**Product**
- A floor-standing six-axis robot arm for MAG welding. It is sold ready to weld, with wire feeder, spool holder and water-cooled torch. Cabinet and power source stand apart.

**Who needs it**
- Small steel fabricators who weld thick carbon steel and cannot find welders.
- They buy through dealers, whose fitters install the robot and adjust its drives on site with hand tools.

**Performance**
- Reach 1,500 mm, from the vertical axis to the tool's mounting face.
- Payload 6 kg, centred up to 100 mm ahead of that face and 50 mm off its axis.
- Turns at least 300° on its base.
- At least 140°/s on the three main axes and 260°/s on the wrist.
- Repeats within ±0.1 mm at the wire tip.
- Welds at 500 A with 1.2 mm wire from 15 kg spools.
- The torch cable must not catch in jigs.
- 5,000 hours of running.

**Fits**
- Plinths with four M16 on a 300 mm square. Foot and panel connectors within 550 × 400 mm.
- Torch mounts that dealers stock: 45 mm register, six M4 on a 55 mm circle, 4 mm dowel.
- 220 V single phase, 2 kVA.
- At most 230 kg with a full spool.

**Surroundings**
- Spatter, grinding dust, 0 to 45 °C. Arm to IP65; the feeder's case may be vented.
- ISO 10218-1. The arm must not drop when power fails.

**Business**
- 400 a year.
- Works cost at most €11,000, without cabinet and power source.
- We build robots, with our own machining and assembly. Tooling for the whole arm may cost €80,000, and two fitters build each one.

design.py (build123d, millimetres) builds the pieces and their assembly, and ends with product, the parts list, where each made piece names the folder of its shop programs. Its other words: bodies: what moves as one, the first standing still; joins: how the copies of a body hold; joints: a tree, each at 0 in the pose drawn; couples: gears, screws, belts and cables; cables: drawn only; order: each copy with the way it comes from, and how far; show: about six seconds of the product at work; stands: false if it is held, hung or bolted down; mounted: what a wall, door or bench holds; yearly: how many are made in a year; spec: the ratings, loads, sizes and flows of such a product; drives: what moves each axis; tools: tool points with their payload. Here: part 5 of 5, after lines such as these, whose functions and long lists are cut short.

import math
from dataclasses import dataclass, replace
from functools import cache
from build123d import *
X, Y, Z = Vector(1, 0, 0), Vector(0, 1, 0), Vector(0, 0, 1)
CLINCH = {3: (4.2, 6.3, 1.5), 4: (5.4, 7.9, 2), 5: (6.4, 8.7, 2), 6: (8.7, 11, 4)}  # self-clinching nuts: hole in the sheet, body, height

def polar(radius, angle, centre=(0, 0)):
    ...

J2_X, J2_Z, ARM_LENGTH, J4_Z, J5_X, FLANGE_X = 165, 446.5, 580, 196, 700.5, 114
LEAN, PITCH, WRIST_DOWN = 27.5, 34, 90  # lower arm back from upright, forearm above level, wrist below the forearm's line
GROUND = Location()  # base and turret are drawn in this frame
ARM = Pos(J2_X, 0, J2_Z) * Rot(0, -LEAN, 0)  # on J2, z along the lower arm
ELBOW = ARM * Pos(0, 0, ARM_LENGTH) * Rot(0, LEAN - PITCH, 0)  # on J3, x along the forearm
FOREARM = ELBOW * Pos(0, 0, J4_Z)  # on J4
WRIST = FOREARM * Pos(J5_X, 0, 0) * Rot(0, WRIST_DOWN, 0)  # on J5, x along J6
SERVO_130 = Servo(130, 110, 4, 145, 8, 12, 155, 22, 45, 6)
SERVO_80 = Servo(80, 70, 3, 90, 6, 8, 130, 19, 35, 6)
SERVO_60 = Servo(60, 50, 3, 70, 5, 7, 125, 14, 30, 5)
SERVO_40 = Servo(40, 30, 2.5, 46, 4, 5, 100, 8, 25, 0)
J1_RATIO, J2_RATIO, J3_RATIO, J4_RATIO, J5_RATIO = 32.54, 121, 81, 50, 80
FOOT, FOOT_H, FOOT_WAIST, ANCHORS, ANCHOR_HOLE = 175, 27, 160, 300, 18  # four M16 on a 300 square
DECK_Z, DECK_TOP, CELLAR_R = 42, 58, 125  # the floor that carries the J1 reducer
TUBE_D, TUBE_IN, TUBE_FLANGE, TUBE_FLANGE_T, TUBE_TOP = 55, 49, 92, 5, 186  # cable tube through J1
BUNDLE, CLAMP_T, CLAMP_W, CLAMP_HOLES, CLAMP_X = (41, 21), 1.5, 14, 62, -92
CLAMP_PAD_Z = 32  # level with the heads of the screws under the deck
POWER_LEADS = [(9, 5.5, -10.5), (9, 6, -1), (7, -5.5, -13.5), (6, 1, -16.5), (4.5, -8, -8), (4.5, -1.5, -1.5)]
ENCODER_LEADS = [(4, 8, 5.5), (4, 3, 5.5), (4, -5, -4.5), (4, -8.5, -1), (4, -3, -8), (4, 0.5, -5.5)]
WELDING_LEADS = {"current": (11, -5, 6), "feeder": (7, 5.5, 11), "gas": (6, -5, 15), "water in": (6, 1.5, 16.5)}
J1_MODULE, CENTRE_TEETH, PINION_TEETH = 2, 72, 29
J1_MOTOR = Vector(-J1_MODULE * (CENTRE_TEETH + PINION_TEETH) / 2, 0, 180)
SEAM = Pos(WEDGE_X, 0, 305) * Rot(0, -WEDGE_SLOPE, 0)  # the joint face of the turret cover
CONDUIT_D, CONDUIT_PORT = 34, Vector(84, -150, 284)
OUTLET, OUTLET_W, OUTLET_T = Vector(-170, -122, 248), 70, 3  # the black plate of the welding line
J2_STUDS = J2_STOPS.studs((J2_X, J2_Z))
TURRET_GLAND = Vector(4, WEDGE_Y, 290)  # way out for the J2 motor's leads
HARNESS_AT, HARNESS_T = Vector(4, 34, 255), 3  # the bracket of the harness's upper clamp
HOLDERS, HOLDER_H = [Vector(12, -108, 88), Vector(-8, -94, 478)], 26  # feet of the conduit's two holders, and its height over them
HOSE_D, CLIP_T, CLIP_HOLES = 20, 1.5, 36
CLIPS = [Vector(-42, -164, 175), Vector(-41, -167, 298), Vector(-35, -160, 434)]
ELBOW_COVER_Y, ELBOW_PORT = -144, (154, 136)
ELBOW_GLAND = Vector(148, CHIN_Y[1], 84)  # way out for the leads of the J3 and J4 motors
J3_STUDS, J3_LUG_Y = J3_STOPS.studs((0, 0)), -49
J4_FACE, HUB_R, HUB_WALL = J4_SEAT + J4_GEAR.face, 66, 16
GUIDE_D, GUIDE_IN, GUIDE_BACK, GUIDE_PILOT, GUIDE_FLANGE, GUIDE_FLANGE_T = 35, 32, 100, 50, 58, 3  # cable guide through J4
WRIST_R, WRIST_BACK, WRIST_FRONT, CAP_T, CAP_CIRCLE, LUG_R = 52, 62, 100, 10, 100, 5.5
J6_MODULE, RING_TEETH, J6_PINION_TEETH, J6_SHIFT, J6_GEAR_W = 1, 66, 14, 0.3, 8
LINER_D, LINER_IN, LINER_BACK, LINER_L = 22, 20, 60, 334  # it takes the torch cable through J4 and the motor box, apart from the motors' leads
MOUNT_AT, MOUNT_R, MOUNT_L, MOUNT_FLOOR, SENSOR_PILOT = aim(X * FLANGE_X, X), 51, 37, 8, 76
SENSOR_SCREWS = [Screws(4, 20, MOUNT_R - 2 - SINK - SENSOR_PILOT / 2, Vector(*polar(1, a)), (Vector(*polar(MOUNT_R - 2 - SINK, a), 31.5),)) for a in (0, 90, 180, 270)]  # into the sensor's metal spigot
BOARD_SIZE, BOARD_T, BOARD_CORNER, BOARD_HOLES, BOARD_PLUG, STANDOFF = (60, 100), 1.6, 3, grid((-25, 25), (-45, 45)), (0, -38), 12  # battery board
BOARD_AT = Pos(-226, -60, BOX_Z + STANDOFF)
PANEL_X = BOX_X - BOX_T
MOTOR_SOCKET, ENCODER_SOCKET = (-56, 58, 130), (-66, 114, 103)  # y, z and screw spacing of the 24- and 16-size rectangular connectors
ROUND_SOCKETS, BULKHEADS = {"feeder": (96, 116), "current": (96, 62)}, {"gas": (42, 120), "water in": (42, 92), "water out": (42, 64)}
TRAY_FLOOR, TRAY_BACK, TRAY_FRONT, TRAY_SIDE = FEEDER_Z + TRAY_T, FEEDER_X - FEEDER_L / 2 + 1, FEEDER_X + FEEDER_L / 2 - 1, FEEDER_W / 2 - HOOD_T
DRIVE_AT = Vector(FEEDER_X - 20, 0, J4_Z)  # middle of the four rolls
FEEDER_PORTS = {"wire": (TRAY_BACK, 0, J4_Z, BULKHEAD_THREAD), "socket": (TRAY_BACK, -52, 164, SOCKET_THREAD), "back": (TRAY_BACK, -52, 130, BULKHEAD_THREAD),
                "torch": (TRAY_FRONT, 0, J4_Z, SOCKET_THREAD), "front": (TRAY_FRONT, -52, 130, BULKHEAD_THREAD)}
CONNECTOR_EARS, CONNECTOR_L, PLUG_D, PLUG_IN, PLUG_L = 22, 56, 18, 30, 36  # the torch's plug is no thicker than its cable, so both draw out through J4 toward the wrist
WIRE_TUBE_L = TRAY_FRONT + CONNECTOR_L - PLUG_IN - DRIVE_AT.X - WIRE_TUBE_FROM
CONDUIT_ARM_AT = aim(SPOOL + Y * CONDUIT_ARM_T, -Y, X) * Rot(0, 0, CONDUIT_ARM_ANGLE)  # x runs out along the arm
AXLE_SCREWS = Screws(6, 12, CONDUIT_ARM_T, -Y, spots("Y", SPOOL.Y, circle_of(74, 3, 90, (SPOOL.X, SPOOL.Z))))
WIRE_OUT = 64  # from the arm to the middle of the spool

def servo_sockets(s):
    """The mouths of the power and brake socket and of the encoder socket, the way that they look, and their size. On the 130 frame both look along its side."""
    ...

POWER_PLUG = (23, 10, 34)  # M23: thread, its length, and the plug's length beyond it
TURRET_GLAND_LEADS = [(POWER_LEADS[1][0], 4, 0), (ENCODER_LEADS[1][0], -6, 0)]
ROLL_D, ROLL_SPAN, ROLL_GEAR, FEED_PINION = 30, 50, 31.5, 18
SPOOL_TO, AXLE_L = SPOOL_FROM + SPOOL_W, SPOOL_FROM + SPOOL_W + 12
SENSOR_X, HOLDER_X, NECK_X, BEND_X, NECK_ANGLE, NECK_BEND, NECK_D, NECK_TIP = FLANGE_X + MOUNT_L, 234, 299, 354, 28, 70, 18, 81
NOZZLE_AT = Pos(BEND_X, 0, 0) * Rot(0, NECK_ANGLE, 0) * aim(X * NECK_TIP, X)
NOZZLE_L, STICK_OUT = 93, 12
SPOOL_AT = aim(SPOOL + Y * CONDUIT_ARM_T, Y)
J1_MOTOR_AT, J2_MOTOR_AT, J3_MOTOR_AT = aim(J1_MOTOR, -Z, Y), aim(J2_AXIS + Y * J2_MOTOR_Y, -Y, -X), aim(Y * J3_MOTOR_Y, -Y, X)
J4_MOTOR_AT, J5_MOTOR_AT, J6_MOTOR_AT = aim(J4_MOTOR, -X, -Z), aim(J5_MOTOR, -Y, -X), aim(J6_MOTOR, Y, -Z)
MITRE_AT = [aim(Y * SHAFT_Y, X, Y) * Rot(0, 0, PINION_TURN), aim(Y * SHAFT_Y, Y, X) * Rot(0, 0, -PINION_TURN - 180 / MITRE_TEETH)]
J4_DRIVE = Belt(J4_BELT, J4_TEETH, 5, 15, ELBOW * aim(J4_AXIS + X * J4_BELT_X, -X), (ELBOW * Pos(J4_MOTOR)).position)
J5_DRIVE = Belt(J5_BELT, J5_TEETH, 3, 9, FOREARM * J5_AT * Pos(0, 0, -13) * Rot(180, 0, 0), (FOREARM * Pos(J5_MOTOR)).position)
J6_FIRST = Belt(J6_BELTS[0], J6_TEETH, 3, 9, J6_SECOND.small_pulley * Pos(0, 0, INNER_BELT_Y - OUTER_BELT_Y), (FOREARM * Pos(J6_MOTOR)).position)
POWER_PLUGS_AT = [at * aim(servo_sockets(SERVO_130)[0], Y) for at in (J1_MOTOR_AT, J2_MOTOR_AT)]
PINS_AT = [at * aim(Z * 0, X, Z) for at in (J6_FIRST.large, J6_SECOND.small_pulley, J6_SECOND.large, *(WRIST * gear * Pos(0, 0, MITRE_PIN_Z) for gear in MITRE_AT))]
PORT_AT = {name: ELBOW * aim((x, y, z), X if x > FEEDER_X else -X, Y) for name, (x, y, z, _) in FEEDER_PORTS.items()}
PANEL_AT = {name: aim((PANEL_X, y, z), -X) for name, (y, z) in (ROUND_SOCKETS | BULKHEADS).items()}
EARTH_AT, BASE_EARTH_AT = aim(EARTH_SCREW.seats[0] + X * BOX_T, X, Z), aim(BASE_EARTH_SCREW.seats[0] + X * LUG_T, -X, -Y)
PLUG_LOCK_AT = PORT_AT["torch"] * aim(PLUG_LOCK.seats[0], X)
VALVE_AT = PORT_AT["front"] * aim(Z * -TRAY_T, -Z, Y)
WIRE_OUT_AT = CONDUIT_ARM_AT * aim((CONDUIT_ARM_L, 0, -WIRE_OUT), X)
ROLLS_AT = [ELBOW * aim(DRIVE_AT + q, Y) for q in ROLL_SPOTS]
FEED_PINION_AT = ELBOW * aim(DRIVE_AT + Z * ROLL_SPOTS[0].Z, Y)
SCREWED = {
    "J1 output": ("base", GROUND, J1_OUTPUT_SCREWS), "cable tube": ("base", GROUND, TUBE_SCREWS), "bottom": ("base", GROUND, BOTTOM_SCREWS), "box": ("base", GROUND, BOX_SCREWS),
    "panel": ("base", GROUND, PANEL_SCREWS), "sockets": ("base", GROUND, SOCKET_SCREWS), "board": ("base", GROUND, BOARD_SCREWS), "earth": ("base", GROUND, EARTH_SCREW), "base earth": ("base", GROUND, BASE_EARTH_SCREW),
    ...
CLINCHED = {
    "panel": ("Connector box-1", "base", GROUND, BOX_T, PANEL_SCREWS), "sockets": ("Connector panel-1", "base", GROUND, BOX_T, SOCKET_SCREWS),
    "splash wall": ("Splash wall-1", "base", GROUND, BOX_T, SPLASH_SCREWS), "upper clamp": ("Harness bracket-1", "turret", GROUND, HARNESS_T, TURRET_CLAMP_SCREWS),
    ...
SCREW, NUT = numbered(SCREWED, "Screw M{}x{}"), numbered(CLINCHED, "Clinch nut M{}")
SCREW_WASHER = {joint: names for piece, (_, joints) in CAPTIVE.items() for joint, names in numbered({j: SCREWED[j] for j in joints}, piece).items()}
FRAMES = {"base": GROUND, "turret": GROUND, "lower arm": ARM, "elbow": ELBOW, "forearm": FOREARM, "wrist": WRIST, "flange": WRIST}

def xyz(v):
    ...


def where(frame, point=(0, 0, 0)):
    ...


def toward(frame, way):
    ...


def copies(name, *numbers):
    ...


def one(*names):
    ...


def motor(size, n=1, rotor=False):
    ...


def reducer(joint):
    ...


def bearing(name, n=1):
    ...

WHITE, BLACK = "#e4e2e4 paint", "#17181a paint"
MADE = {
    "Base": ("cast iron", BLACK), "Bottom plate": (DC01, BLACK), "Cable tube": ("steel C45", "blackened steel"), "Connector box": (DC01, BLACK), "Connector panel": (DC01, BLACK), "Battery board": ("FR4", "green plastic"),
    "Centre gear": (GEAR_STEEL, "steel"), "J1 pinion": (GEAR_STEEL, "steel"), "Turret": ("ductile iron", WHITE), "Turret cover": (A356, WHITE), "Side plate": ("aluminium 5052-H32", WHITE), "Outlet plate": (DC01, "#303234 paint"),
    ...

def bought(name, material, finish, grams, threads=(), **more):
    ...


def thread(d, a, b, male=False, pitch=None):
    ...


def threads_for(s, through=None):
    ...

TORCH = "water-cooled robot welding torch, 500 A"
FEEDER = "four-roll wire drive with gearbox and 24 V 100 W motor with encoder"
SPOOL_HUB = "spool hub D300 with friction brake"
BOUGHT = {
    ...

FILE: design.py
    "Standoff": {"bought": f"STANDOFF M3x{STANDOFF}"}, "Guard shim": {"bought": "ISO7089 M4"},
    "Earth lug": bought("ring terminal M6 for 4 mm2, with toothed lock face", "copper", "tin", 2), "Earth nut": {"bought": "ISO4032 M6"},
    "Tube bush": bought("push-in end bush for a tube of 49 inside", "PA6", "black plastic", 7), "Conduit holder": bought("holder for 34 mm corrugated conduit", "PA6", "black plastic", 14), "Cable bush": bought("snap bush 38 x 35 x 26", "PA6", "black plastic", 6),
    **{f"Clinch nut M{d}": {"bought": f"CLINCH M{d}"} for d in CLINCH},
    "Saddle clip": bought("two-hole saddle clip for 20 mm", "steel", "zinc steel", 9), "Hinge": bought("butt hinge 26 x 34", "steel", WHITE, 18),
    "Feeder foot": bought("rubber foot 24 x 27 with M5 stud", "rubber", "#a8a6a8 plastic", 16, [thread(5, Z * 0, Z * 4, True)]),
    "Wire drive": bought(FEEDER, "PA6-GF30", "black plastic", 2900), "Feed pinion": bought(FEEDER, "steel", "steel", 25), "Feed roll": bought(FEEDER, "hardened steel", "steel", 130),
    "Spool axle": bought(SPOOL_HUB, "aluminium", "aluminium", 220, [*threads_for(AXLE_SCREWS.seen_from(SPOOL_AT), 9), thread(8, Z * AXLE_L, Z * (AXLE_L - 20))]),
    "Spool hub": bought(SPOOL_HUB, "PA6-GF30", "black plastic", 220, [thread(48, Z * SPOOL_TO, Z * (SPOOL_TO + 10), True, 3)]),
    "Spool nut": bought("spool retaining nut M48 x 3", "PA6", "black plastic", 25, [thread(48, Z * 0, Z * 9, pitch=3)]),
    "Wire spool": bought("spool of 1.2 mm welding wire, 15 kg", "steel", "#2c2d30 plastic", 15500, prop=True), "Spool cover": bought("clear spool cover D300", "PC", "clear", 480),
    "Cover knob": bought("star knob M8 x 16", "PA6", "black plastic", 25, [thread(8, Z * 0, Z * -16, True)]),
    "Conduit sleeve": bought("sealing sleeve for 34 mm corrugated conduit", "rubber", "black rubber", 8), "Grommet": bought("push-in grommet 25 x 20", "rubber", "black rubber", 3),
    "Turret gland": bought("slit sealing insert 32, for two leads", "rubber", "black rubber", 8), "Elbow gland": bought("slit sealing insert 25, for four leads", "rubber", "black rubber", 4),
    "Drain valve": bought("snap-in drain valve with a lip, for a hole of 10", "rubber", "black rubber", 1), "Zero plug": bought("hole plug 4", "rubber", "black rubber", 0.2),
    "Rear grommet": bought("grommet 34 x 22 for a 4 mm wall", "rubber", "black rubber", 6), "Guard grommet": bought("grommet 34 x 22 for a 2 mm wall", "rubber", "black rubber", 5),
    "Collision sensor": bought(TORCH + " with collision sensor", "aluminium", "aluminium", 700, [t for s in SENSOR_SCREWS for t in threads_for(s.seen_from(Pos(0, 0, MOUNT_L)))]),
    "Torch holder": bought(TORCH + " with collision sensor", "aluminium", "aluminium", 190),
    **{name: bought(TORCH + " with collision sensor", material, finish, g) for name, material, finish, g in (
        ("Torch neck", "copper", "black plastic", 300), ("Neck collar", "stainless steel", "stainless steel", 10), ("Nozzle seat", "brass", "brass", 12), ("Gas diffuser", "ceramic", "white plastic", 4),
        ("Tip holder", "copper", "copper", 18), ("Contact tip", "copper", "copper", 22), ("Gas nozzle", "copper", "nickel", 50))},
    **{f"Set screw M{d}x{length}": {"bought": f"ISO4026 M{d}x{length}"} for d, length in ((3, 3), (5, 16))}, "Grease plug": {"bought": "ISO4026 M8x8"}, "Sunk screw M4x20": {"bought": "ISO10642 M4x20", "finish": "blackened steel"},
    **{f"Screw M{s.d}x{s.length}": {"bought": f"ISO4762 M{s.d}x{s.length}", "finish": "zinc steel" if s.d > 5 else "blackened steel"} for _, _, s in SCREWED.values()},
}

# ---------------------------------------------------------------- what moves as one

TORCH_COPIES = one("Collision sensor", "Torch holder", "Torch neck", "Neck collar", "Nozzle seat", "Gas diffuser", "Tip holder", "Contact tip", "Gas nozzle")
WASHERS = {d: copies(f"Washer M{d}", *range(1, 7)) for d in (10, 14)}
BODIES = {
    "base": one("Base", "J1 reducer output"),
    "turret": [*one("Turret", "J1 reducer case", "J1 O-ring", "Tube seal", "Turret cover", "Side plate", "Outlet plate", "J2 reducer case", "J2 O-ring", "Spool post", "Conduit arm", "Spool axle", "Spool cover", "Cover knob",
                    "Conduit sleeve", "Harness clamp", "Harness bracket", "Grommet", "Turret gland", "Centre bearing outer"), *motor(130, 1), *motor(130, 2), *copies("Servo 130 O-ring", 1, 2), *copies("Power plug", 1, 2),
               *copies("J2 buffer", 1, 2), *copies("Grease plug", 1, 2, 3, 4, 7, 8), "Conduit nipple-2", "Panel nut M12-6"],
    "centre gear": one("Centre gear", "J1 reducer input", "Centre bearing inner"), "J1 rotor": one("Servo 130 rotor", "J1 pinion", "Pinion washer"), "J2 rotor": ["Servo 130 rotor-2", "J2 reducer input-1"],
    "spool": one("Spool hub", "Wire spool", "Spool nut"),
    "lower arm": [*one("Lower arm", "J2 reducer output", "J3 reducer output", "J2 output O-ring", "J3 output O-ring", "J2 dowel", "J3 dowel"), *copies("Saddle clip", 1, 2, 3), *copies("Conduit holder", 1, 2),
                  *copies("Grease plug", 9, 10), *WASHERS[14], *WASHERS[10]],
    "elbow": [*one("Elbow housing", "J3 reducer case", "J3 O-ring", "Servo 80 O-ring", "Elbow cover", "J4 belt cover", "Nose ring", "J4 reducer case", "J4 O-ring", "J4 motor plate", "J4 belt", "Rear grommet", "Feeder bracket", "Feeder tray",
                   "Cable rail", "Wire drive", "Torch connector", "Gas valve", "Conduit nipple", "Torch plug", "Wire guide tube", "Elbow gland"), *motor(80), *motor(60), *copies("Feeder hood", 1, 2), *copies("Hinge", 1, 2), *copies("Feeder foot", 1, 2, 3, 4),
              *copies("Hose coupling", 1, 2), *copies("Panel nut M24", 3, 4), *copies("Panel nut M12", 4, 5), *copies("Grease plug", 5, 6), "Feeder socket-2", "Conduit sleeve-2", *copies("J3 buffer", 1, 2), "Set screw M5x16-3"],
    "J3 rotor": one("Servo 80 rotor", "J3 reducer input"), "J4 input": one("J4 reducer input", "J4 input sleeve", "Pulley 5M 40T"), "J4 rotor": one("Servo 60 rotor", "Pulley 5M 20T", "Set screw M3x3"),
    "feed pinion": one("Feed pinion"), "rear roll": ["Feed roll-1"], "front roll": ["Feed roll-2"],
    "forearm": [*one("Forearm", "J4 reducer output", "Guide tube", "Motor guard", "Guard grommet", "J5 belt cover", "J6 belt cover", "J5 reducer case", "J5 belt", "J6 first belt", "J6 second belt", "Idler seat", "End cap 19",
                     "Support bearing outer", "Guard seal", "Torch liner", "Zero plug"), *motor(40, 1), *motor(40, 2), *copies("Wrist motor plate", 1, 2), *copies("Guard shim", *range(1, 13)), *copies("Cable guard", 1, 2), *copies("Bearing 698 outer", 1, 2)],
    "J5 rotor": [*one("Servo 40 rotor", "Pulley 3M 24T"), "Set screw M3x3-2"], "J5 input": [*one("J5 reducer input", "Pulley 3M 30T"), "Set screw M3x3-3"],
    "J6 rotor": ["Servo 40 rotor-2", "Pulley 3M 18T-1", "Set screw M3x3-4"], "idler": [*one("Idler shaft", "Pulley 3M 60T", "Idler pulley"), *copies("Spring pin", 1, 2), *copies("Bearing 698 inner", 1, 2)],
    "wrist": [*one("Wrist body", "J5 reducer output", "Trunnion", "Trunnion shim", "Support bearing inner", "Eccentric sleeve", "End cap 22", "J6 bearing outer", "Bearing cap", "Flange seal", "Ring gear seal"),
              *copies("Set screw M5x16", 1, 2), *copies("Bearing 698 outer", 3, 4, 5, 6, 7), "Grease plug-11"],
    "cross shaft": ["Cross shaft-1", "Mitre gear-2", "Pulley 3M 60T-2", *copies("Spring pin", 3, 5), *copies("Bearing 698 inner", 3, 4)],
    "pinion shaft": [*one("Pinion shaft", "Mitre gear"), "Spring pin-4", *copies("Bearing 698 inner", 5, 6, 7)],
    "flange": [*one("Tool flange", "Ring gear", "Cable bush", "J6 bearing inner", "Sensor mount", "Tool dowel"), *TORCH_COPIES, *copies("Sunk screw M4x20", 1, 2, 3, 4)],
}
for joint, (body, _, _) in SCREWED.items():
    BODIES[body] += SCREW[joint] + SCREW_WASHER.get(joint, [])
for joint, (_, body, *_) in CLINCHED.items():
    BODIES[body] += NUT[joint]


def hinge_at(name, on, moves, frame, way=Z, limits=None, now=0, **more):
    """limits are the controller's; now is the joint's angle as drawn."""
    return {"name": name, "type": "hinge", "on": on, "moves": moves, "at": where(frame), "axis": toward(frame, way), **({"range": [v - now for v in limits]} if limits else {}), **more}


# Buffers stand just beyond the ranges of J1 (172 each way), J2 and J3; the controller alone limits J4 to J6. J5 bends only as far as the torch cable stays between the prongs.
# With its two screws out, the feeder's right hood swings up on the hinges for threading the wire; it is drawn shut, each hinge in one piece
JOINTS = [
    hinge_at("J1", "base", "turret", GROUND, Z, (-170, 170)), hinge_at("J2", "turret", "lower arm", ARM, Y, (-42, 155), -LEAN), hinge_at("J3", "lower arm", "elbow", ELBOW, -Y, (-80, 80), PITCH - LEAN),
    hinge_at("J4", "elbow", "forearm", FOREARM, X, (-150, 150)), hinge_at("J5", "forearm", "wrist", WRIST, -Y, (-90, 0), -WRIST_DOWN), hinge_at("J6", "wrist", "flange", WRIST, X, (-220, 220)),
    hinge_at("centre gear", "turret", "centre gear", GROUND), hinge_at("J1 rotor", "turret", "J1 rotor", Pos(J1_MOTOR)), hinge_at("J2 rotor", "turret", "J2 rotor", ARM, Y), hinge_at("J3 rotor", "elbow", "J3 rotor", ELBOW, -Y),
    hinge_at("J4 input", "elbow", "J4 input", J4_DRIVE.large), hinge_at("J4 rotor", "elbow", "J4 rotor", J4_DRIVE.small_pulley),
    hinge_at("J5 input", "forearm", "J5 input", J5_DRIVE.large), hinge_at("J5 rotor", "forearm", "J5 rotor", J5_DRIVE.small_pulley),
    hinge_at("pinion shaft", "wrist", "pinion shaft", WRIST * MITRE_AT[0]), hinge_at("cross shaft", "wrist", "cross shaft", WRIST * MITRE_AT[1]),
    hinge_at("idler", "forearm", "idler", J6_FIRST.large), hinge_at("J6 rotor", "forearm", "J6 rotor", J6_FIRST.small_pulley),
    hinge_at("wire feed", "elbow", "feed pinion", FEED_PINION_AT), hinge_at("rear roll", "elbow", "rear roll", ROLLS_AT[0]), hinge_at("front roll", "elbow", "front roll", ROLLS_AT[1]),
    hinge_at("spool", "turret", "spool", SPOOL_AT, holds_by=one("Spool hub", "Spool axle")),
]


def geared(follows, drive, ratio, a, b, unit=False):
    return {"follows": follows, "drive": drive, "ratio": ratio, "between": [a, b], **({"unit": True} if unit else {})}


def belted(follows, drive, a, b, belt):
    return {"follows": follows, "drive": drive, "between": [a, b], "belt": belt}


COUPLES = [
    geared("centre gear", "J1", J1_RATIO, "J1 reducer input-1", "J1 reducer output-1", True), geared("J1 rotor", "centre gear", -CENTRE_TEETH / PINION_TEETH, "J1 pinion-1", "Centre gear-1"),
    geared("J2 rotor", "J2", J2_RATIO, "J2 reducer input-1", "J2 reducer output-1", True), geared("J3 rotor", "J3", -J3_RATIO, "J3 reducer input-1", "J3 reducer output-1", True),
    geared("J4 input", "J4", J4_RATIO, "J4 reducer input-1", "J4 reducer output-1", True), belted("J4 rotor", "J4 input", "Pulley 5M 20T-1", "Pulley 5M 40T-1", "J4 belt-1"),
    geared("J5 input", "J5", -J5_RATIO, "J5 reducer input-1", "J5 reducer output-1", True), belted("J5 rotor", "J5 input", "Pulley 3M 24T-1", "Pulley 3M 30T-1", "J5 belt-1"),
    geared("pinion shaft", "J6", -RING_TEETH / J6_PINION_TEETH, "Pinion shaft-1", "Ring gear-1"), geared("cross shaft", "pinion shaft", -1, "Mitre gear-2", "Mitre gear-1"),
    belted("idler", "cross shaft", "Idler pulley-1", "Pulley 3M 60T-2", "J6 second belt-1"), belted("J6 rotor", "idler", "Pulley 3M 18T-1", "Pulley 3M 60T-1", "J6 first belt-1"),
    geared("rear roll", "wire feed", -FEED_PINION / ROLL_GEAR, "Feed roll-1", "Feed pinion-1", True), geared("front roll", "wire feed", -FEED_PINION / ROLL_GEAR, "Feed roll-2", "Feed pinion-1", True),
]


def servo_drive(joint, size, n, rated, peak, speed, **more):
    return {"joint": joint, "by": [f"Servo {size} stator-{n}", f"Servo {size} rotor-{n}"], "rated": rated, "peak": peak, "speed": speed, "brake": True, **more}


# Rated and peak torque are the motor's times the ratio at 70 to 85 %, or the gearing's own limit where that is lower (the mitre gears' on J6).
# J2 has its reducer's figures, for 6000 hours at 15 rpm. With the torch its weight asks 370 at full stretch; with 6 kg there it asks 450, which the reducer bears for 5000 hours at a mean of 13.4 rpm.
# Each speed is the most that the axis reaches, between welds.
DRIVES = [servo_drive("J1", 130, 1, 460, 1225, 259), servo_drive("J2", 130, 2, 412, 1029, 160), servo_drive("J3", 80, 1, 155, 412, 296), servo_drive("J4", 60, 1, 76, 216, 294),
          servo_drive("J5", 40, 1, 22, 43, 294), servo_drive("J6", 40, 2, 11, 22, 427, **{"with": "J5"}),
          {"joint": "wire feed", "by": one("Wire drive", "Feed pinion"), "rated": 2, "peak": 5, "speed": 2700, "brake": False}]

JOINS = [[a, b, "press"] for a, b in (
    ("Tube seal-1", "Turret-1"), ("Flange seal-1", "Bearing cap-1"), ("End cap 19-1", "Idler seat-1"), ("End cap 22-1", "Wrist body-1"), ("Conduit sleeve-1", "Turret-1"), ("Conduit sleeve-2", "Elbow cover-1"),
    ("Grommet-1", "Outlet plate-1"), ("Turret gland-1", "Turret-1"), ("Elbow gland-1", "Elbow housing-1"), ("Support bearing inner-1", "Trunnion-1"), ("Centre bearing inner-1", "Centre gear-1"),
    ("V-ring-1", "Base-1"), ("Tube bush-1", "Cable tube-1"), ("Tube bush-2", "Cable tube-1"), ("Ring gear seal-1", "Wrist body-1"), ("Guard seal-1", "Torch liner-1"), ("Torch liner-1", "Guard grommet-1"),
    ("Zero plug-1", "Forearm-1"), ("J2 dowel-1", "Lower arm-1"), ("J3 dowel-1", "Lower arm-1"), ("Tool dowel-1", "Sensor mount-1"),
    *((nut, sheet) for joint, (sheet, *_) in CLINCHED.items() for nut in NUT[joint]), *((f"Standoff-{n}", "Connector box-1") for n in (1, 2, 3, 4)),
    *((f"Spring pin-{n}", f"{shaft}-1") for n, shaft in enumerate(("Idler shaft", "Idler shaft", "Cross shaft", "Pinion shaft", "Cross shaft"), 1)),
    *((f"Spring pin-{n}", hub) for n, hub in enumerate(("Pulley 3M 60T-1", "Idler pulley-1", "Pulley 3M 60T-2", "Mitre gear-1", "Mitre gear-2"), 1)),
    *((f"Bearing 698 inner-{n}", f"{shaft}-1") for n, shaft in enumerate(2 * ["Idler shaft"] + 2 * ["Cross shaft"] + 3 * ["Pinion shaft"], 1)),
    *((f"Bearing 698 outer-{n}", f"{seat}-1") for n, seat in enumerate(2 * ["Idler seat"] + 2 * ["Trunnion"] + 3 * ["Eccentric sleeve"], 1)))] + [
    ["Rear grommet-1", "J4 belt cover-1", "snap"], ["Guard grommet-1", "Motor guard-1", "snap"], ["Cable bush-1", "Ring gear-1", "snap"], ["Drain valve-1", "Connector box-1", "snap"],
    *([pad, "Base-1", "glue"] for pad in copies("Stop pad", 1, 2)), *([shim, "Motor guard-1", "glue"] for shim in copies("Guard shim", 1, 2, 3, 4)),
    *([f"Guard shim-{n}", f"Cable guard-{(n - 1) // 4}", "glue"] for n in range(5, 13))]

# ---------------------------------------------------------------- order of assembly


def put(names, frame=None, way=Z, travel=60):
    names = [f"{names}-1"] if isinstance(names, str) and names[0] != "@" and not names[-1].isdigit() else [names] if isinstance(names, str) else names
    return {"put": names, **({"from": toward(frame, way), "travel": travel} if frame is not None else {})}


def screw(*joints):
    return [put(SCREW[j], SCREWED[j][1], SCREWED[j][2].way, SCREWED[j][2].length + 6) for j in joints]


def led_in(names, frame, *moves):
    return {"put": names, "path": [[round(c * move.length, 2) for c in toward(frame, move)] for move in moves]}


def group(name, *steps):
    return {"group": name, "steps": list(steps)}


def screw_on_washers(joint):
    _, frame, s = SCREWED[joint]
    sets = [group(f"{name} with washer", put(name), put(ring, frame, -s.way, s.length + 2)) for name, ring in zip(SCREW[joint], SCREW_WASHER[joint])]
    return [*sets, put([f"@{g['group']}" for g in sets], frame, s.way, s.length + 6)]


def nuts(*joints):
    """They are pressed in before the powder coat, not at this step"""
    return [put(NUT[j], CLINCHED[j][2], -CLINCHED[j][4].way, 10) for j in joints]


def laid_on(name, how="wound"):
    """An endless belt is laid over its pulleys while their plate is slack ("wound"), an O-ring is stretched over its pilot ("opened")"""
    return {"put": [f"{name}-1"], "in_place": how}


def pulley_on(name, at, n, way=X):
    return [put(name, at, Z, 30), put(f"Set screw M3x3-{n}", at, way, 30)]


def pinned_on(name, frame, way, n):
    return [put(name, frame, way, 30), put(f"Spring pin-{n}", PINS_AT[n - 1], Z, 40)]


def through_wall(name, nut, at):
    return [put(name, at, Z, 20), put(nut, at, -Z, 16)]


def buffers(joint, frame, studs):
    return [put(f"{joint} buffer-{n}", frame, s.way, 16) for n, s in enumerate(studs, 1)]


# Each cover and plate goes on with liquid gasket, which is not drawn
ORDER = [
    group("J1 gear", put(reducer("J1")), laid_on("J1 O-ring", "opened"), put("Centre gear", GROUND, Z, 30), *screw("centre gear"), put(bearing("Centre bearing"), GROUND, Z, 20)),
    group("turret unit", put("Turret"), put("Tube seal", GROUND, -Z, 80), put("@J1 gear", GROUND, -Z, 80), *screw("J1 case", "J1 stop"), put(copies("Grease plug", 7, 8), GROUND, Z, 20), *buffers("J2", GROUND, J2_STUDS)),
    put("Base"), laid_on("V-ring", "opened"), put(copies("Stop pad", 1, 2), GROUND, Z, 15), put("Deck O-ring", GROUND, Z, 130), put("@turret unit", GROUND, Z, 130), *screw("J1 output"),
    put("Tube O-ring", GROUND, -Z, 50), put("Cable tube", GROUND, -Z, 200), *screw("cable tube"), put("Tube bush-1", GROUND, -Z, 50), put("Tube bush-2", GROUND, Z, 20),
    put("Harness clamp-2", GROUND, -Z, 40), *screw("lower clamp"), put("Bottom plate", GROUND, -Z, 20), *screw("bottom"),
    group("wall", put("Splash wall"), *nuts("splash wall")),
    group("box", put("Connector box"), led_in(NUT["panel"][:4], GROUND, X * 15, Y * 40, X * 110), led_in(NUT["panel"][4:], GROUND, X * 15, Y * -40, X * 110),
          put(copies("Standoff", 1, 2, 3, 4), GROUND, -Z, 15), put("Battery board", GROUND, Z, 20), *screw("board"), put("@wall", GROUND, X, 110), *screw("splash wall"), put("Drain valve", GROUND, -Z, 10)),
    put("@box", GROUND, -X, 40), *screw("box"),
    put("Earth lug-2", GROUND, -X, 15), *screw("base earth"),
    group("panel", put("Connector panel"), *nuts("sockets"), put(one("Motor socket", "Encoder socket"), GROUND, -X, 40), *screw("sockets"), *through_wall("Current socket-1", "Panel nut M24-1", PANEL_AT["current"]),
          *through_wall("Feeder socket-1", "Panel nut M24-2", PANEL_AT["feeder"]), *through_wall(copies("Bulkhead fitting", 1, 2, 3), copies("Panel nut M12", 1, 2, 3), PANEL_AT["gas"]),
          *screw("earth"), put("Earth lug", GROUND, X, 15), put("Earth nut", GROUND, X, 15)),
    put("@panel", GROUND, -X, 40), *screw("panel"),
    group("J1 motor", put(motor(130, 1, True)), put("J1 pinion", GROUND, -Z, 50), put("Pinion washer", GROUND, -Z, 20), *screw("J1 pinion")), put(copies("Grease plug", 1, 2), GROUND, Z, 20),
    put("Servo 130 O-ring-1", GROUND, Z, 30), put("@J1 motor", GROUND, Z, 230), *screw("J1 motor"), put("Power plug-1", POWER_PLUGS_AT[0], Z, 15),
    group("harness bracket", put("Harness bracket"), *nuts("upper clamp")), put("@harness bracket", GROUND, Z, 160), *screw("harness"), put("Harness clamp-1", GROUND, -Y, 20), *screw("upper clamp"),
    group("J2 motor", put(motor(130, 2, True)), put("J2 reducer input", GROUND, -Y, 50), *screw("J2 input")),
    group("J2 gear", put(reducer("J2")[:2]), laid_on("J2 O-ring", "opened")), put("@J2 gear", GROUND, -Y, 110), *screw("J2 case"),
    put("Servo 130 O-ring-2", GROUND, Y, 20), put("@J2 motor", GROUND, Y, 140), *screw("J2 motor"), put(copies("Grease plug", 3, 4), GROUND, Y, 20), put("Power plug-2", POWER_PLUGS_AT[1], Z, 15),
    group("arm unit", put("Lower arm"), put(one("J2 dowel", "J3 dowel", "J2 output O-ring", "J3 output O-ring"), ARM, Y, 20), put(copies("Conduit holder", 1, 2), ARM, -Y, 70), *screw("holders")),
    put("@arm unit", ARM, -Y, 60), put(WASHERS[14], ARM, -Y, 20), *screw("J2 output"),
    group("J3 motor", put(motor(80, 1, True)), put("J3 reducer input", ELBOW, -Y, 40), *screw("J3 input")),
    group("J3 gear", put(reducer("J3")[:2]), laid_on("J3 O-ring", "opened")),
    group("J4 gear", put(reducer("J4")), laid_on("J4 O-ring", "opened"), put("J4 input sleeve", ELBOW, -X, 20), put("Pulley 5M 40T", ELBOW, -X, 20), *screw("J4 pulley")),
    group("J4 motor", put(motor(60, 1, True)), put("J4 motor plate", ELBOW, -X, 40), *screw("J4 motor"), *pulley_on("Pulley 5M 20T", J4_DRIVE.small_pulley, 1, Y)),
    group("elbow unit", put("Elbow housing"), put("@J3 gear", ELBOW, -Y, 130), *screw("J3 case"), put("Servo 80 O-ring", ELBOW, Y, 20), put("@J3 motor", ELBOW, Y, 130), *screw("J3 motor"), put(copies("Grease plug", 5, 6), ELBOW, Y, 20),
          put("@J4 gear", ELBOW, X, 140), *screw("J4 case"), put("Nose ring", ELBOW, X, 20), *screw("nose"), put("@J4 motor", ELBOW, X, 50), *screw_on_washers("J4 plate"), laid_on("J4 belt"), put("Elbow gland", ELBOW, Y, 20),
          *buffers("J3", ELBOW, J3_STUDS)),
    put("@elbow unit", ELBOW, Y, 60), put(WASHERS[10], ARM, -Y, 20), *screw("J3 output"), put(copies("Grease plug", 9, 10), ARM, -Y, 20),
    put("Guide tube", FOREARM, X, 140), put("Forearm", FOREARM, X, 60), put(SCREW["J4 output"], FOREARM, X, 300),
    group("pinion unit", put("Eccentric sleeve"), put(bearing("Bearing 698", 5), WRIST, -X, 15), put(bearing("Bearing 698", 6), WRIST, X, 20), put(bearing("Bearing 698", 7), WRIST, X, 15),
          put("Pinion shaft", WRIST, X, 75), *pinned_on("Mitre gear-1", WRIST, -X, 4)),
    group("flange unit", put("Tool flange"), put(bearing("J6 bearing"), WRIST, -X, 20), put("Ring gear", WRIST, -X, 20), *screw("ring gear"), put("Cable bush", WRIST, -X, 35)),
    group("wrist unit", put("Wrist body"), put("@pinion unit", WRIST, -X, 125), put(copies("Set screw M5x16", 1, 2), WRIST, -Z, 30), put("End cap 22-1", WRIST, -X, 15), put("Ring gear seal", WRIST, X, 35),
          put("@flange unit", WRIST, X, 45), put("Bearing cap", WRIST, X, 25), *screw("cap"), put("Flange seal", WRIST, X, 20), put("Grease plug-11", WRIST, Z, 15)),
    put("@wrist unit", FOREARM, X, 120), put(reducer("J5"), FOREARM, -Y, 60), *screw("J5 case"), put(SCREW["J5 output"], WRIST, Y, 120),
    group("cross unit", put("Cross shaft"), *pinned_on("Mitre gear-2", WRIST, -Y, 5), put(bearing("Bearing 698", 3), WRIST, Y, 35)),
    group("trunnion unit", put("Trunnion"), put(bearing("Support bearing"), WRIST, -Y, 20), put("@cross unit", WRIST, -Y, 45), put(bearing("Bearing 698", 4), WRIST, Y, 25), put("Trunnion shim", WRIST, -Y, 15)),
    put("@trunnion unit", WRIST, Y, 40), *screw("trunnion"),
    group("idler shaft unit", put("Idler shaft"), put(bearing("Bearing 698", 2), FOREARM, Y, 50)),
    group("idler unit", put("Idler seat"), put("@idler shaft unit", FOREARM, -Y, 55), put(bearing("Bearing 698", 1), FOREARM, Y, 35), put("End cap 19-1", FOREARM, -Y, 10),
          *pinned_on("Pulley 3M 60T-1", FOREARM, Y, 1), *pinned_on("Idler pulley", FOREARM, Y, 2)),
    group("J5 motor", put(motor(40, 1, True)), put("Wrist motor plate-1", FOREARM, -Y, 35), *screw("J5 motor"), *pulley_on("Pulley 3M 24T", J5_DRIVE.small_pulley, 2)),
    group("J6 motor", put(motor(40, 2, True)), put("Wrist motor plate-2", FOREARM, Y, 35), *screw("J6 motor"), *pulley_on("Pulley 3M 18T-1", J6_FIRST.small_pulley, 4)),
    put("@J5 motor", FOREARM, -Y, 125), *screw_on_washers("J5 plate"), *pulley_on("Pulley 3M 30T", J5_DRIVE.large, 3), laid_on("J5 belt"),
    put("@J6 motor", FOREARM, Y, 125), *screw_on_washers("J6 plate"), put("@idler unit", FOREARM, Y, 45), *screw_on_washers("idler"), *pinned_on("Pulley 3M 60T-2", FOREARM, Y, 3), laid_on("J6 first belt"), laid_on("J6 second belt"),
    group("guard", put("Motor guard"), *nuts("guard right", "guard left"), put("Guard grommet", FOREARM, X, 15), put(copies("Guard shim", 1, 2), FOREARM, -Y, 10), put(copies("Guard shim", 3, 4), FOREARM, Y, 10)),
    led_in(one("Guard seal"), FOREARM, X * 11, Z * 130), put("@guard", FOREARM, Z, 130), *screw("guard right", "guard left"), put("Zero plug", FOREARM, Y, 25),
    group("upper guard", put("Cable guard-1"), *nuts("upper guard right", "upper guard left"), put(copies("Guard shim", 5, 6), FOREARM, -Y, 10), put(copies("Guard shim", 7, 8), FOREARM, Y, 10)),
    put("@upper guard", FOREARM, Z, 60), *screw("upper guard right", "upper guard left"),
    group("lower guard", put("Cable guard-2"), *nuts("lower guard right", "lower guard left"), put(copies("Guard shim", 9, 10), FOREARM, -Y, 10), put(copies("Guard shim", 11, 12), FOREARM, Y, 10)),
    put("@lower guard", FOREARM, -Z, 60), *screw("lower guard right", "lower guard left"),
    put("J5 belt cover", FOREARM, -Y, 30), *screw("J5 cover"), put("J6 belt cover", FOREARM, Y, 30), *screw("J6 cover"),
    group("rear cover", put("J4 belt cover"), put("Rear grommet", ELBOW, -X, 15)), put("@rear cover", ELBOW, -X, 30), *screw("J4 cover"), put("Torch liner", ELBOW, -X, LINER_L + 10),
    put("Elbow cover", ELBOW, -Y, 30), *screw("elbow cover"), put("Conduit sleeve-2", ELBOW, -Y, 20), put("Conduit sleeve-1", GROUND, X, 20), put("Turret gland", GROUND, Y, 20),
    put("Turret cover", SEAM, Z, 50), put(SCREW["turret cover"], SEAM, Z, 60), put("Side plate", GROUND, -Y, 20), *screw("side plate"), put("Outlet plate", GROUND, -Y, 20), *screw("outlet"), put("Grommet-1", GROUND, -Y, 20),
    put(copies("Saddle clip", 1, 2, 3), ARM, -Y, 30), *screw("clips"),
    group("bracket", put("Feeder bracket"), *nuts("tray")), put("@bracket", ELBOW, Z, 30), *screw("seat"),

    group("feeder", put("Feeder tray"), *nuts("wire drive", "feet", "rail", "connector", "front gable", "back gable"), *screw("front gable", "back gable"),
          led_in(NUT["hood right"], ELBOW, Y * 10, Z * 210), led_in(NUT["hood left"], ELBOW, Y * -10, Z * 210),
          put(copies("Feeder foot", 1, 2, 3, 4), ELBOW, -Z, 10), put("Cable rail", ELBOW, -Z, 20), *screw("rail"),
          *through_wall("Feeder socket-2", "Panel nut M24-3", PORT_AT["socket"]),
          *through_wall("Torch connector-1", "Panel nut M24-4", PORT_AT["torch"]), *screw("connector"), *through_wall("Conduit nipple-1", "Panel nut M12-4", PORT_AT["wire"]), *through_wall("Hose coupling-1", "Panel nut M12-5", PORT_AT["back"]),
          put("Hose coupling-2", PORT_AT["front"], Z, 20), led_in(one("Gas valve"), ELBOW, X * -40, Z * 210)),
    put("@feeder", ELBOW, Z, 40), *screw("tray"), put(["Wire drive-1", "Feed pinion-1", *copies("Feed roll", 1, 2)], ELBOW, Z, 210), *screw("wire drive"),
    put("Wire guide tube", ELBOW, X, LINER_L + WIRE_TUBE_L + 40), put("Torch plug", ELBOW, X, LINER_L + PLUG_L + 10), put("Set screw M5x16-3", PLUG_LOCK_AT, Z, 20),
    group("right hood", put("Feeder hood-1"), *nuts("hinges right")), group("left hood", put("Feeder hood-2"), *nuts("hinges left")),
    put("@right hood", ELBOW, -Y, 110), *screw("hood right"), put("@left hood", ELBOW, Y, 110), *screw("hood left"), put(copies("Hinge", 1, 2), ELBOW, Z, 20), *screw("hinges"),
    group("spool holder", put("Spool post"), put("Conduit arm", GROUND, Y, 30), *screw("conduit arm"), put(one("Spool axle", "Spool hub"), GROUND, Y, 30), *screw("axle"), *through_wall("Conduit nipple-2", "Panel nut M12-6", WIRE_OUT_AT)),
    put("@spool holder", GROUND, Y, 40), *screw("post"), put("Wire spool", GROUND, Y, 125), put("Spool nut", GROUND, Y, 20), put("Spool cover", GROUND, Y, 135), put("Cover knob", GROUND, Y, 25),
    group("mount", put("Sensor mount"), put("Tool dowel", WRIST, -X, 15)), put("@mount", WRIST, X, 20), *screw_on_washers("mount"), put(TORCH_COPIES, WRIST, X, 40),
    *(put(f"Sunk screw M4x20-{n}", WRIST * MOUNT_AT, s.way, 26) for n, s in enumerate(SENSOR_SCREWS, 1)),
]

# ---------------------------------------------------------------- cables
# Supply. The cabinet (220 V single phase, 2 kVA) holds the fuses, the six drivers, the 24 V supply, the brake relays and the two-channel stop circuit,
# which cuts the drivers and drops the brakes. The welder (380 V three-phase) stands beside it. Their cables end at the base's panel.
#   rail                 source            volts, amperes        reaches                                  by
#   motor phases         drivers 1 to 6    220 V, 29 A peak      J1, J2 (1.5 mm2), J3 to J6 (0.75, 0.3)   motor socket (J1, J2: two poles a phase), one power lead each
#   brakes               brake relays      24 V, 0.3 to 0.8 A    the six brakes                           two cores in each power lead
#   encoders             drivers 1 to 6    5 V, 0.15 A, serial   the six encoders                         encoder socket, one shielded lead each
#   turn counts          battery board     3.6 V, 0.2 mA         the six encoders, with the power off     battery lead, then two cores in each encoder lead
#   welding current      welder            12 to 45 V, 500 A     contact tip                              current socket, water-cooled lead in the welding line, torch connector, torch cable
#   feeder               welder            24 V, 4.4 A, 11 peak  wire drive, gas valve                    feeder socket, control lead in the welding line: 2 x 1 mm2 for the motor, 8 x 0.14
#   earth                cabinet           4 mm2                 panel and base; the motors' frames       motor socket, a wire to each of two earth screws; a core in each power lead
#   collision contact    stop circuit      24 V, 20 mA           collision sensor                         control lead, then two cores in the torch cable
#   gas and water        bottle, cooler    5 bar                 nozzle and neck                          three bulkhead fittings, hoses in the welding line; gas through the valve; the water returns inside the current lead
# The feeder's rear socket and coupling are spares, for a line that hangs from a boom. Cores that part inside a plug or the torch are drawn as one lead


def run(body, *points):
    """Points (place, direction) of a cable, in the frame of a body."""
    return [[body, where(FRAMES[body], at), toward(FRAMES[body], way)] for at, way in points]


def beside(route, a, b):
    """A lead that lies in a bundle."""
    side, out = Z, []
    for body, at, way in route:
        way = Vector(way)
        side = (side - way * side.dot(way)).normalized()
        out.append([body, xyz(Vector(at) + side * a + way.cross(side) * b), xyz(way)])
    return out


def cable(d, *runs, finish="black rubber"):
    return {"d": d, "finish": finish, "through": [point for points in runs for point in points]}


def riser(start, a, b):
    """From a socket in the panel to the lower clamp, once round under the deck, up the tube through J1 and through the upper clamp; a and b are the lead's place in the bundle."""
    low, bend, off, held = CLAMP_PAD_Z - BUNDLE[1] / 2, 33, -5, HARNESS_AT - Y * (BUNDLE[1] / 2)
    way = (run("base", ((-CELLAR_R - 8, 0, low + 7), (1, 0, -0.3)), *(((CLAMP_X + x, 0, low), X) for x in (-CLAMP_W / 2, CLAMP_W / 2)), ((-20, -40, low), (0.75, -0.66, 0)), ((48, -66, low), (1, 0.2, 0)), ((96, 6, low), Y), ((50, 74, low), (-1, 0.1, 0)),
               *(((0, *polar(bend, 270 - turn, (off + bend, low + bend))), (0, *polar(1, 180 - turn))) for turn in (0, 45, 90)))
           + run("turret", ((2, 5, TUBE_TOP), (0.03, 0.14, 1)), *((held + Z * z, Z) for z in (-CLAMP_W / 2, CLAMP_W / 2))))
    x, y, z = start
    return run("base", (start, X), ((-FOOT + 4, 0.72 * y, 0.6 * z + 12 + a / 2), (1, -y / 110, (low - z) / 100))) + beside(way, a, b)


def plug(body, at, s, encoder):
    """The last point of a lead: in the socket of a motor."""
    power, signal, way, _ = servo_sockets(s)
    return run(body, (where(at, signal if encoder else power + way * POWER_PLUG[2] * (s is SERVO_130)), toward(at, -way)))


CONDUIT = (run("turret", (CONDUIT_PORT, X), ((148, -156, 316), (0.78, -0.05, 0.62))) + run("lower arm", ((20, -155, -45), (0.3, 0.1, 1)), (HOLDERS[0] - Y * HOLDER_H, Z), ((-6, -133, 290), (-0.04, 0, 1)),
           (HOLDERS[1] - Y * HOLDER_H, Z), ((-2, -146, 570), (0.25, -0.5, 1))) + run("elbow", ((72, -196, 88), (0.8, -0.15, 0.55)), ((ELBOW_PORT[0], ELBOW_COVER_Y, ELBOW_PORT[1]), (0.25, 1, 0.15))))
WELDING_LINE = (run("turret", (OUTLET + Y * 14, -Y), ((-112, -203, 250), (1, -0.2, 0.04)), ((-31, -208, 265), (1, 0, 0.3)), ((69, -200, 322), (0.75, 0.1, 0.66))) + run("lower arm", ((-38, -182, 0), (0.25, 0.05, 1)),
                *((q - Y * (HOSE_D / 2 + 0.3), Z) for q in CLIPS), ((-50, -170, 590), (-0.1, 0, 1))) + run("elbow", ((-28, -150, 130), (0.5, 0.2, 1)), ((TRAY_FRONT + 32, -22, J4_Z), Y)))
# The torch cable lies in a bow between the prongs, over 20 longer than the straight wrist needs
TORCH_CABLE = (run("elbow", ((TRAY_FRONT + CONNECTOR_L - PLUG_IN + PLUG_L, 0, J4_Z), X)) + run("forearm", ((LINER_BACK + LINER_L, 0, 0), X), ((520, 0, 22), (1, 0, 0.27)), ((644, 1, 44), X), ((684, 1, 28), (1, 0, -1)))
               + run("wrist", ((12, 1, 0), X), ((WRIST_BACK, 0, 0), X)) + run("flange", ((SENSOR_X + 57, 0, 0), X)))
# The wire conduit's loop of 1390 bows out to the left, and spans the 1342 that J2 and J3 can put between its ends
WIRE_CONDUIT = (run("turret", (where(WIRE_OUT_AT, Z * 12), toward(WIRE_OUT_AT, Z)), ((-241, 335, 558), (-0.67, 0.41, -0.62)), ((-537, 530, 406), (-0.95, 0.1, 0.3)), ((-669, 272, 676), (0.2, -0.8, 0.55)))
                + run("elbow", ((TRAY_BACK - 12, 0, J4_Z), X)))


def motor_leads():
    """A power lead and an encoder lead from the panel to each motor."""
    def to_turret(k, encoder):
        if k == 0:
            return run("turret", *([((-14, 14, 310), (-0.7, -0.4, 0.6))] if encoder else [((24, 58, 292), (0, 1, 0)), ((2, 88, 268), (-0.75, 0.1, -0.65))])) + plug("turret", J1_MOTOR_AT, SERVO_130, encoder)
        gland = TURRET_GLAND + X * TURRET_GLAND_LEADS[encoder][1]
        outside = ((84, 188, 312), (1, 0.3, 0.55)) if encoder else ((46, 158, 312), (1, 0, 0.7))
        return run("turret", ((gland.X, 60, gland.Z + 2), Y), (gland - Y * 10, Y), (gland + Y * 4, Y), outside) + plug("turret", J2_MOTOR_AT, SERVO_130, encoder)

    def to_elbow(k, encoder):
        e = 8 * encoder - 4
        if k < 2:  # through the hollow neck and out on the left
            inside = run("elbow", ((150 + e, -66, 148 + 9 * k), (-0.1, 1, 0)), ((140 + e, -16 + 7 * k, 128 + 6 * k), (0, 0.7, -1)), (ELBOW_GLAND + Vector(e, -14, 9 * k - 4.5), Y), (ELBOW_GLAND + Vector(e, 4, 9 * k - 4.5), Y))
            return inside + (run("elbow", ((112, 122 + 52 * encoder, 24), (-0.6, 0.2, -0.7))) + plug("elbow", J3_MOTOR_AT, SERVO_80, encoder) if k == 0 else
                             run("elbow", ((172 + 34 * encoder, 112, 112 + 12 * encoder), (0.5 + 0.4 * encoder, 0.5, 0.6 - 0.3 * encoder))) + plug("elbow", J4_MOTOR_AT, SERVO_60, encoder))
        u, v = polar((LINER_D + GUIDE_IN) / 4, ((152, 104), (128, 176))[k - 2][encoder])  # round the torch cable's liner, through J4
        at = (J5_MOTOR_AT, J6_MOTOR_AT)[k - 2]
        end = Vector(plug("base", at, SERVO_40, encoder)[0][1])
        return (run("elbow", ((146, -84, 170 + 2 * v), (-0.5, 0.4, 0.7)), ((112, -56, J4_Z + 2 * v), (-1, 0.6, 0)), ((76, u - 22, J4_Z + v), Y), ((GUIDE_BACK, u, J4_Z + v), X))
                + run("forearm", ((J4_FACE + HUB_WALL, u, v), X), ((end.X - 22, end.Y * 0.8, end.Z - 16), (1, end.Y / 80, 0.3))) + plug("forearm", at, SERVO_40, encoder))

    leads = []
    for encoder, (y, z, _) in enumerate((MOTOR_SOCKET, ENCODER_SOCKET)):
        for k, (d, *place) in enumerate(ENCODER_LEADS if encoder else POWER_LEADS):
            start = riser((PANEL_X + 24, y + 26 - 11 * k, z), *place)
            a, b = polar(9, 90 * k + 45 * encoder)
            rest = to_turret(k, encoder) if k < 2 else beside(run("turret", ((14, -22, 298), -Y), ((36, -128, 284), (0.7, -0.7, 0))) + CONDUIT, a, b) + to_elbow(k - 2, encoder)
            leads.append(cable(d, start, rest, finish="#38393b rubber" if encoder else "black rubber"))
    return leads


def welding_leads():
    """Current, control and water from the panel to the torch connector; the gas leaves the line for the coupling of its valve."""
    leads = []
    for name, (a, b), finish in (("current", (-3.6, 0), "black rubber"), ("feeder", (5.5, 0), "grey rubber"), ("gas", (2.6, 5.8), "black rubber"), ("water in", (2.6, -5.8), "blue rubber")):
        (d, *place), (y, z) = WELDING_LEADS[name], (ROUND_SOCKETS | BULKHEADS)[name]
        line = beside(run("turret", ((-8, -22, 304), (-0.1, -1, 0)), ((-48, -81, 272), (-0.85, -0.2, -0.5)), ((-134, -78, 248), -X)) + WELDING_LINE, a, b)
        if name == "gas":
            line[-1:] = run("elbow", ((8, -128, 168), (0.7, 0.6, 0.3)), ((70, -88, 142), (0.2, 1, -0.3)), ((TRAY_FRONT + 44, *FEEDER_PORTS["front"][1:3]), -X))
        leads.append(cable(d, riser((PANEL_X + 14, y, z), *place), line, finish=finish))
    return leads


CABLES = [
    cable(CONDUIT_D, CONDUIT, finish="#2e2f31 plastic"), cable(HOSE_D, WELDING_LINE, finish="#38393b rubber"), cable(18, TORCH_CABLE), cable(16, WIRE_CONDUIT, finish="#38393b rubber"),
    *motor_leads(), *welding_leads(),
    *(cable(1.8, run("base", (BOARD_AT.position + Vector(*BOARD_PLUG, 8) + X * u, Z), ((u - 226, -62, 92), (0, 0.7, 0.7)), ((PANEL_X + 24, ENCODER_SOCKET[0] + 36, ENCODER_SOCKET[1] + 2 * u), -X)), finish=finish)
      for u, finish in ((-1.25, "red rubber"), (1.25, "black rubber"))),
    cable(4, run("base", (where(EARTH_AT, (-20, 0, 3)), -Z), ((PANEL_X + 24, 6, 84), (1, -0.1, -0.5)), ((PANEL_X + 44, -4, 62), (0, -0.4, -1)), ((PANEL_X + 24, MOTOR_SOCKET[0] + 44, 46), -X)), finish="green-yellow rubber"),
    cable(4, run("base", (where(BASE_EARTH_AT, (-20, 0, 3)), Y), ((-208, -84, 76), (-1, 0, -0.3)), ((PANEL_X + 24, MOTOR_SOCKET[0] - 44, 68), -X)), finish="green-yellow rubber"),
    cable(6, run("base", ((PANEL_X + 14, ROUND_SOCKETS["current"][0] - 8.5, BULKHEADS["water out"][1]), X), ((PANEL_X + 38, 65, BULKHEADS["water out"][1]), -Y), ((PANEL_X + 14, *BULKHEADS["water out"]), -X)), finish="red rubber"),
    cable(WELDING_LEADS["feeder"][0], run("elbow", ((TRAY_BACK + 14, -52, 164), X), ((-254, 20, 168), Y), ((DRIVE_AT.X - 52, 74, J4_Z - 16), X))),
    cable(WELDING_LEADS["feeder"][0], run("elbow", ((TRAY_FRONT - 14, 7, J4_Z + 2), -X), ((-64, 48, J4_Z - 8), (-0.7, 0.7, -0.1)), ((DRIVE_AT.X + 52, 74, J4_Z - 16), -X))),
    cable(3, run("elbow", ((TRAY_FRONT - 14, 4, J4_Z - 7), -X), ((TRAY_FRONT - 36, -8, 168), (0.1, -0.4, -1)), ((TRAY_FRONT - 24, -28, 140), -Z))),
    cable(6, run("elbow", ((TRAY_FRONT - 36, *FEEDER_PORTS["front"][1:3]), -X), ((TRAY_FRONT - 62, -32, 162), (0, 0.6, 1)), ((TRAY_FRONT - 14, -7, J4_Z - 3), X))),
    cable(1.2, run("turret", (where(CONDUIT_ARM_AT, (88, -98, -WIRE_OUT)), toward(CONDUIT_ARM_AT, (0.7, 0.7, 0))), (where(WIRE_OUT_AT, Z * -14), toward(WIRE_OUT_AT, Z))), finish="copper"),
    cable(1.2, run("elbow", ((TRAY_BACK + 14, 0, J4_Z), X), ((TRAY_FRONT - 14, 0, J4_Z), X)), finish="copper"),
    cable(1.2, run("flange", (where(NOZZLE_AT, Z * (NOZZLE_L - 2)), toward(NOZZLE_AT, Z)), (where(NOZZLE_AT, Z * (NOZZLE_L + STICK_OUT)), toward(NOZZLE_AT, Z))), finish="copper"),
]

SEAM_POSES = [(-27, 46, 2, 19.6, 16, -29.7), (-14.5, 37.1, -8.6, 18.1, 21.6, -18), (-0.4, 33.9, -12.1, 15.3, 25.9, -3.7), (13.7, 36.8, -9, 11.2, 28.8, 11.6)]


def pose(*angles):
    return {f"J{n}": angle for n, angle in enumerate(angles, 1)}


product = {
    "name": "MAG welding robot, six axes, 1500 mm",
    "yearly": 400,
    "pieces": {**{name: {"folder": name.lower().replace(" ", "_"), "material": material, "finish": finish} for name, (material, finish) in MADE.items()}, **BOUGHT},
    "bodies": BODIES, "joins": JOINS, "joints": JOINTS, "couples": COUPLES, "drives": DRIVES, "cables": CABLES, "order": ORDER,
    "tools": [{"on": "Tool flange-1", "at": where(WRIST, X * FLANGE_X), "payload_kg": 6}],
    "stands": False, "mounted": ["Base-1"],
    "show": [{"move": pose(*SEAM_POSES[0]), "seconds": 1.3},
             *({"move": {**pose(*angles), "wire feed": 720 * k, "spool": 47 * k}, "seconds": 0.9, "steady": True} for k, angles in enumerate(SEAM_POSES[1:], 1)),
             {"move": pose(145, 35, -10, 40, 20, 180), "seconds": 1.3}, {"move": pose(0, 0, 0, 0, 0, 0), "seconds": 1.3}],
    "spec": {"grams": 172000 + 28000, "volts": 220, "watts": 2000, "ip": 65,
             "flows": [{"of": "argon and CO2", "bar": 5, "in": where(PORT_AT["front"], Z * 42), "out": where(VALVE_AT, Z * 32), "bore": 3.5}]},
}
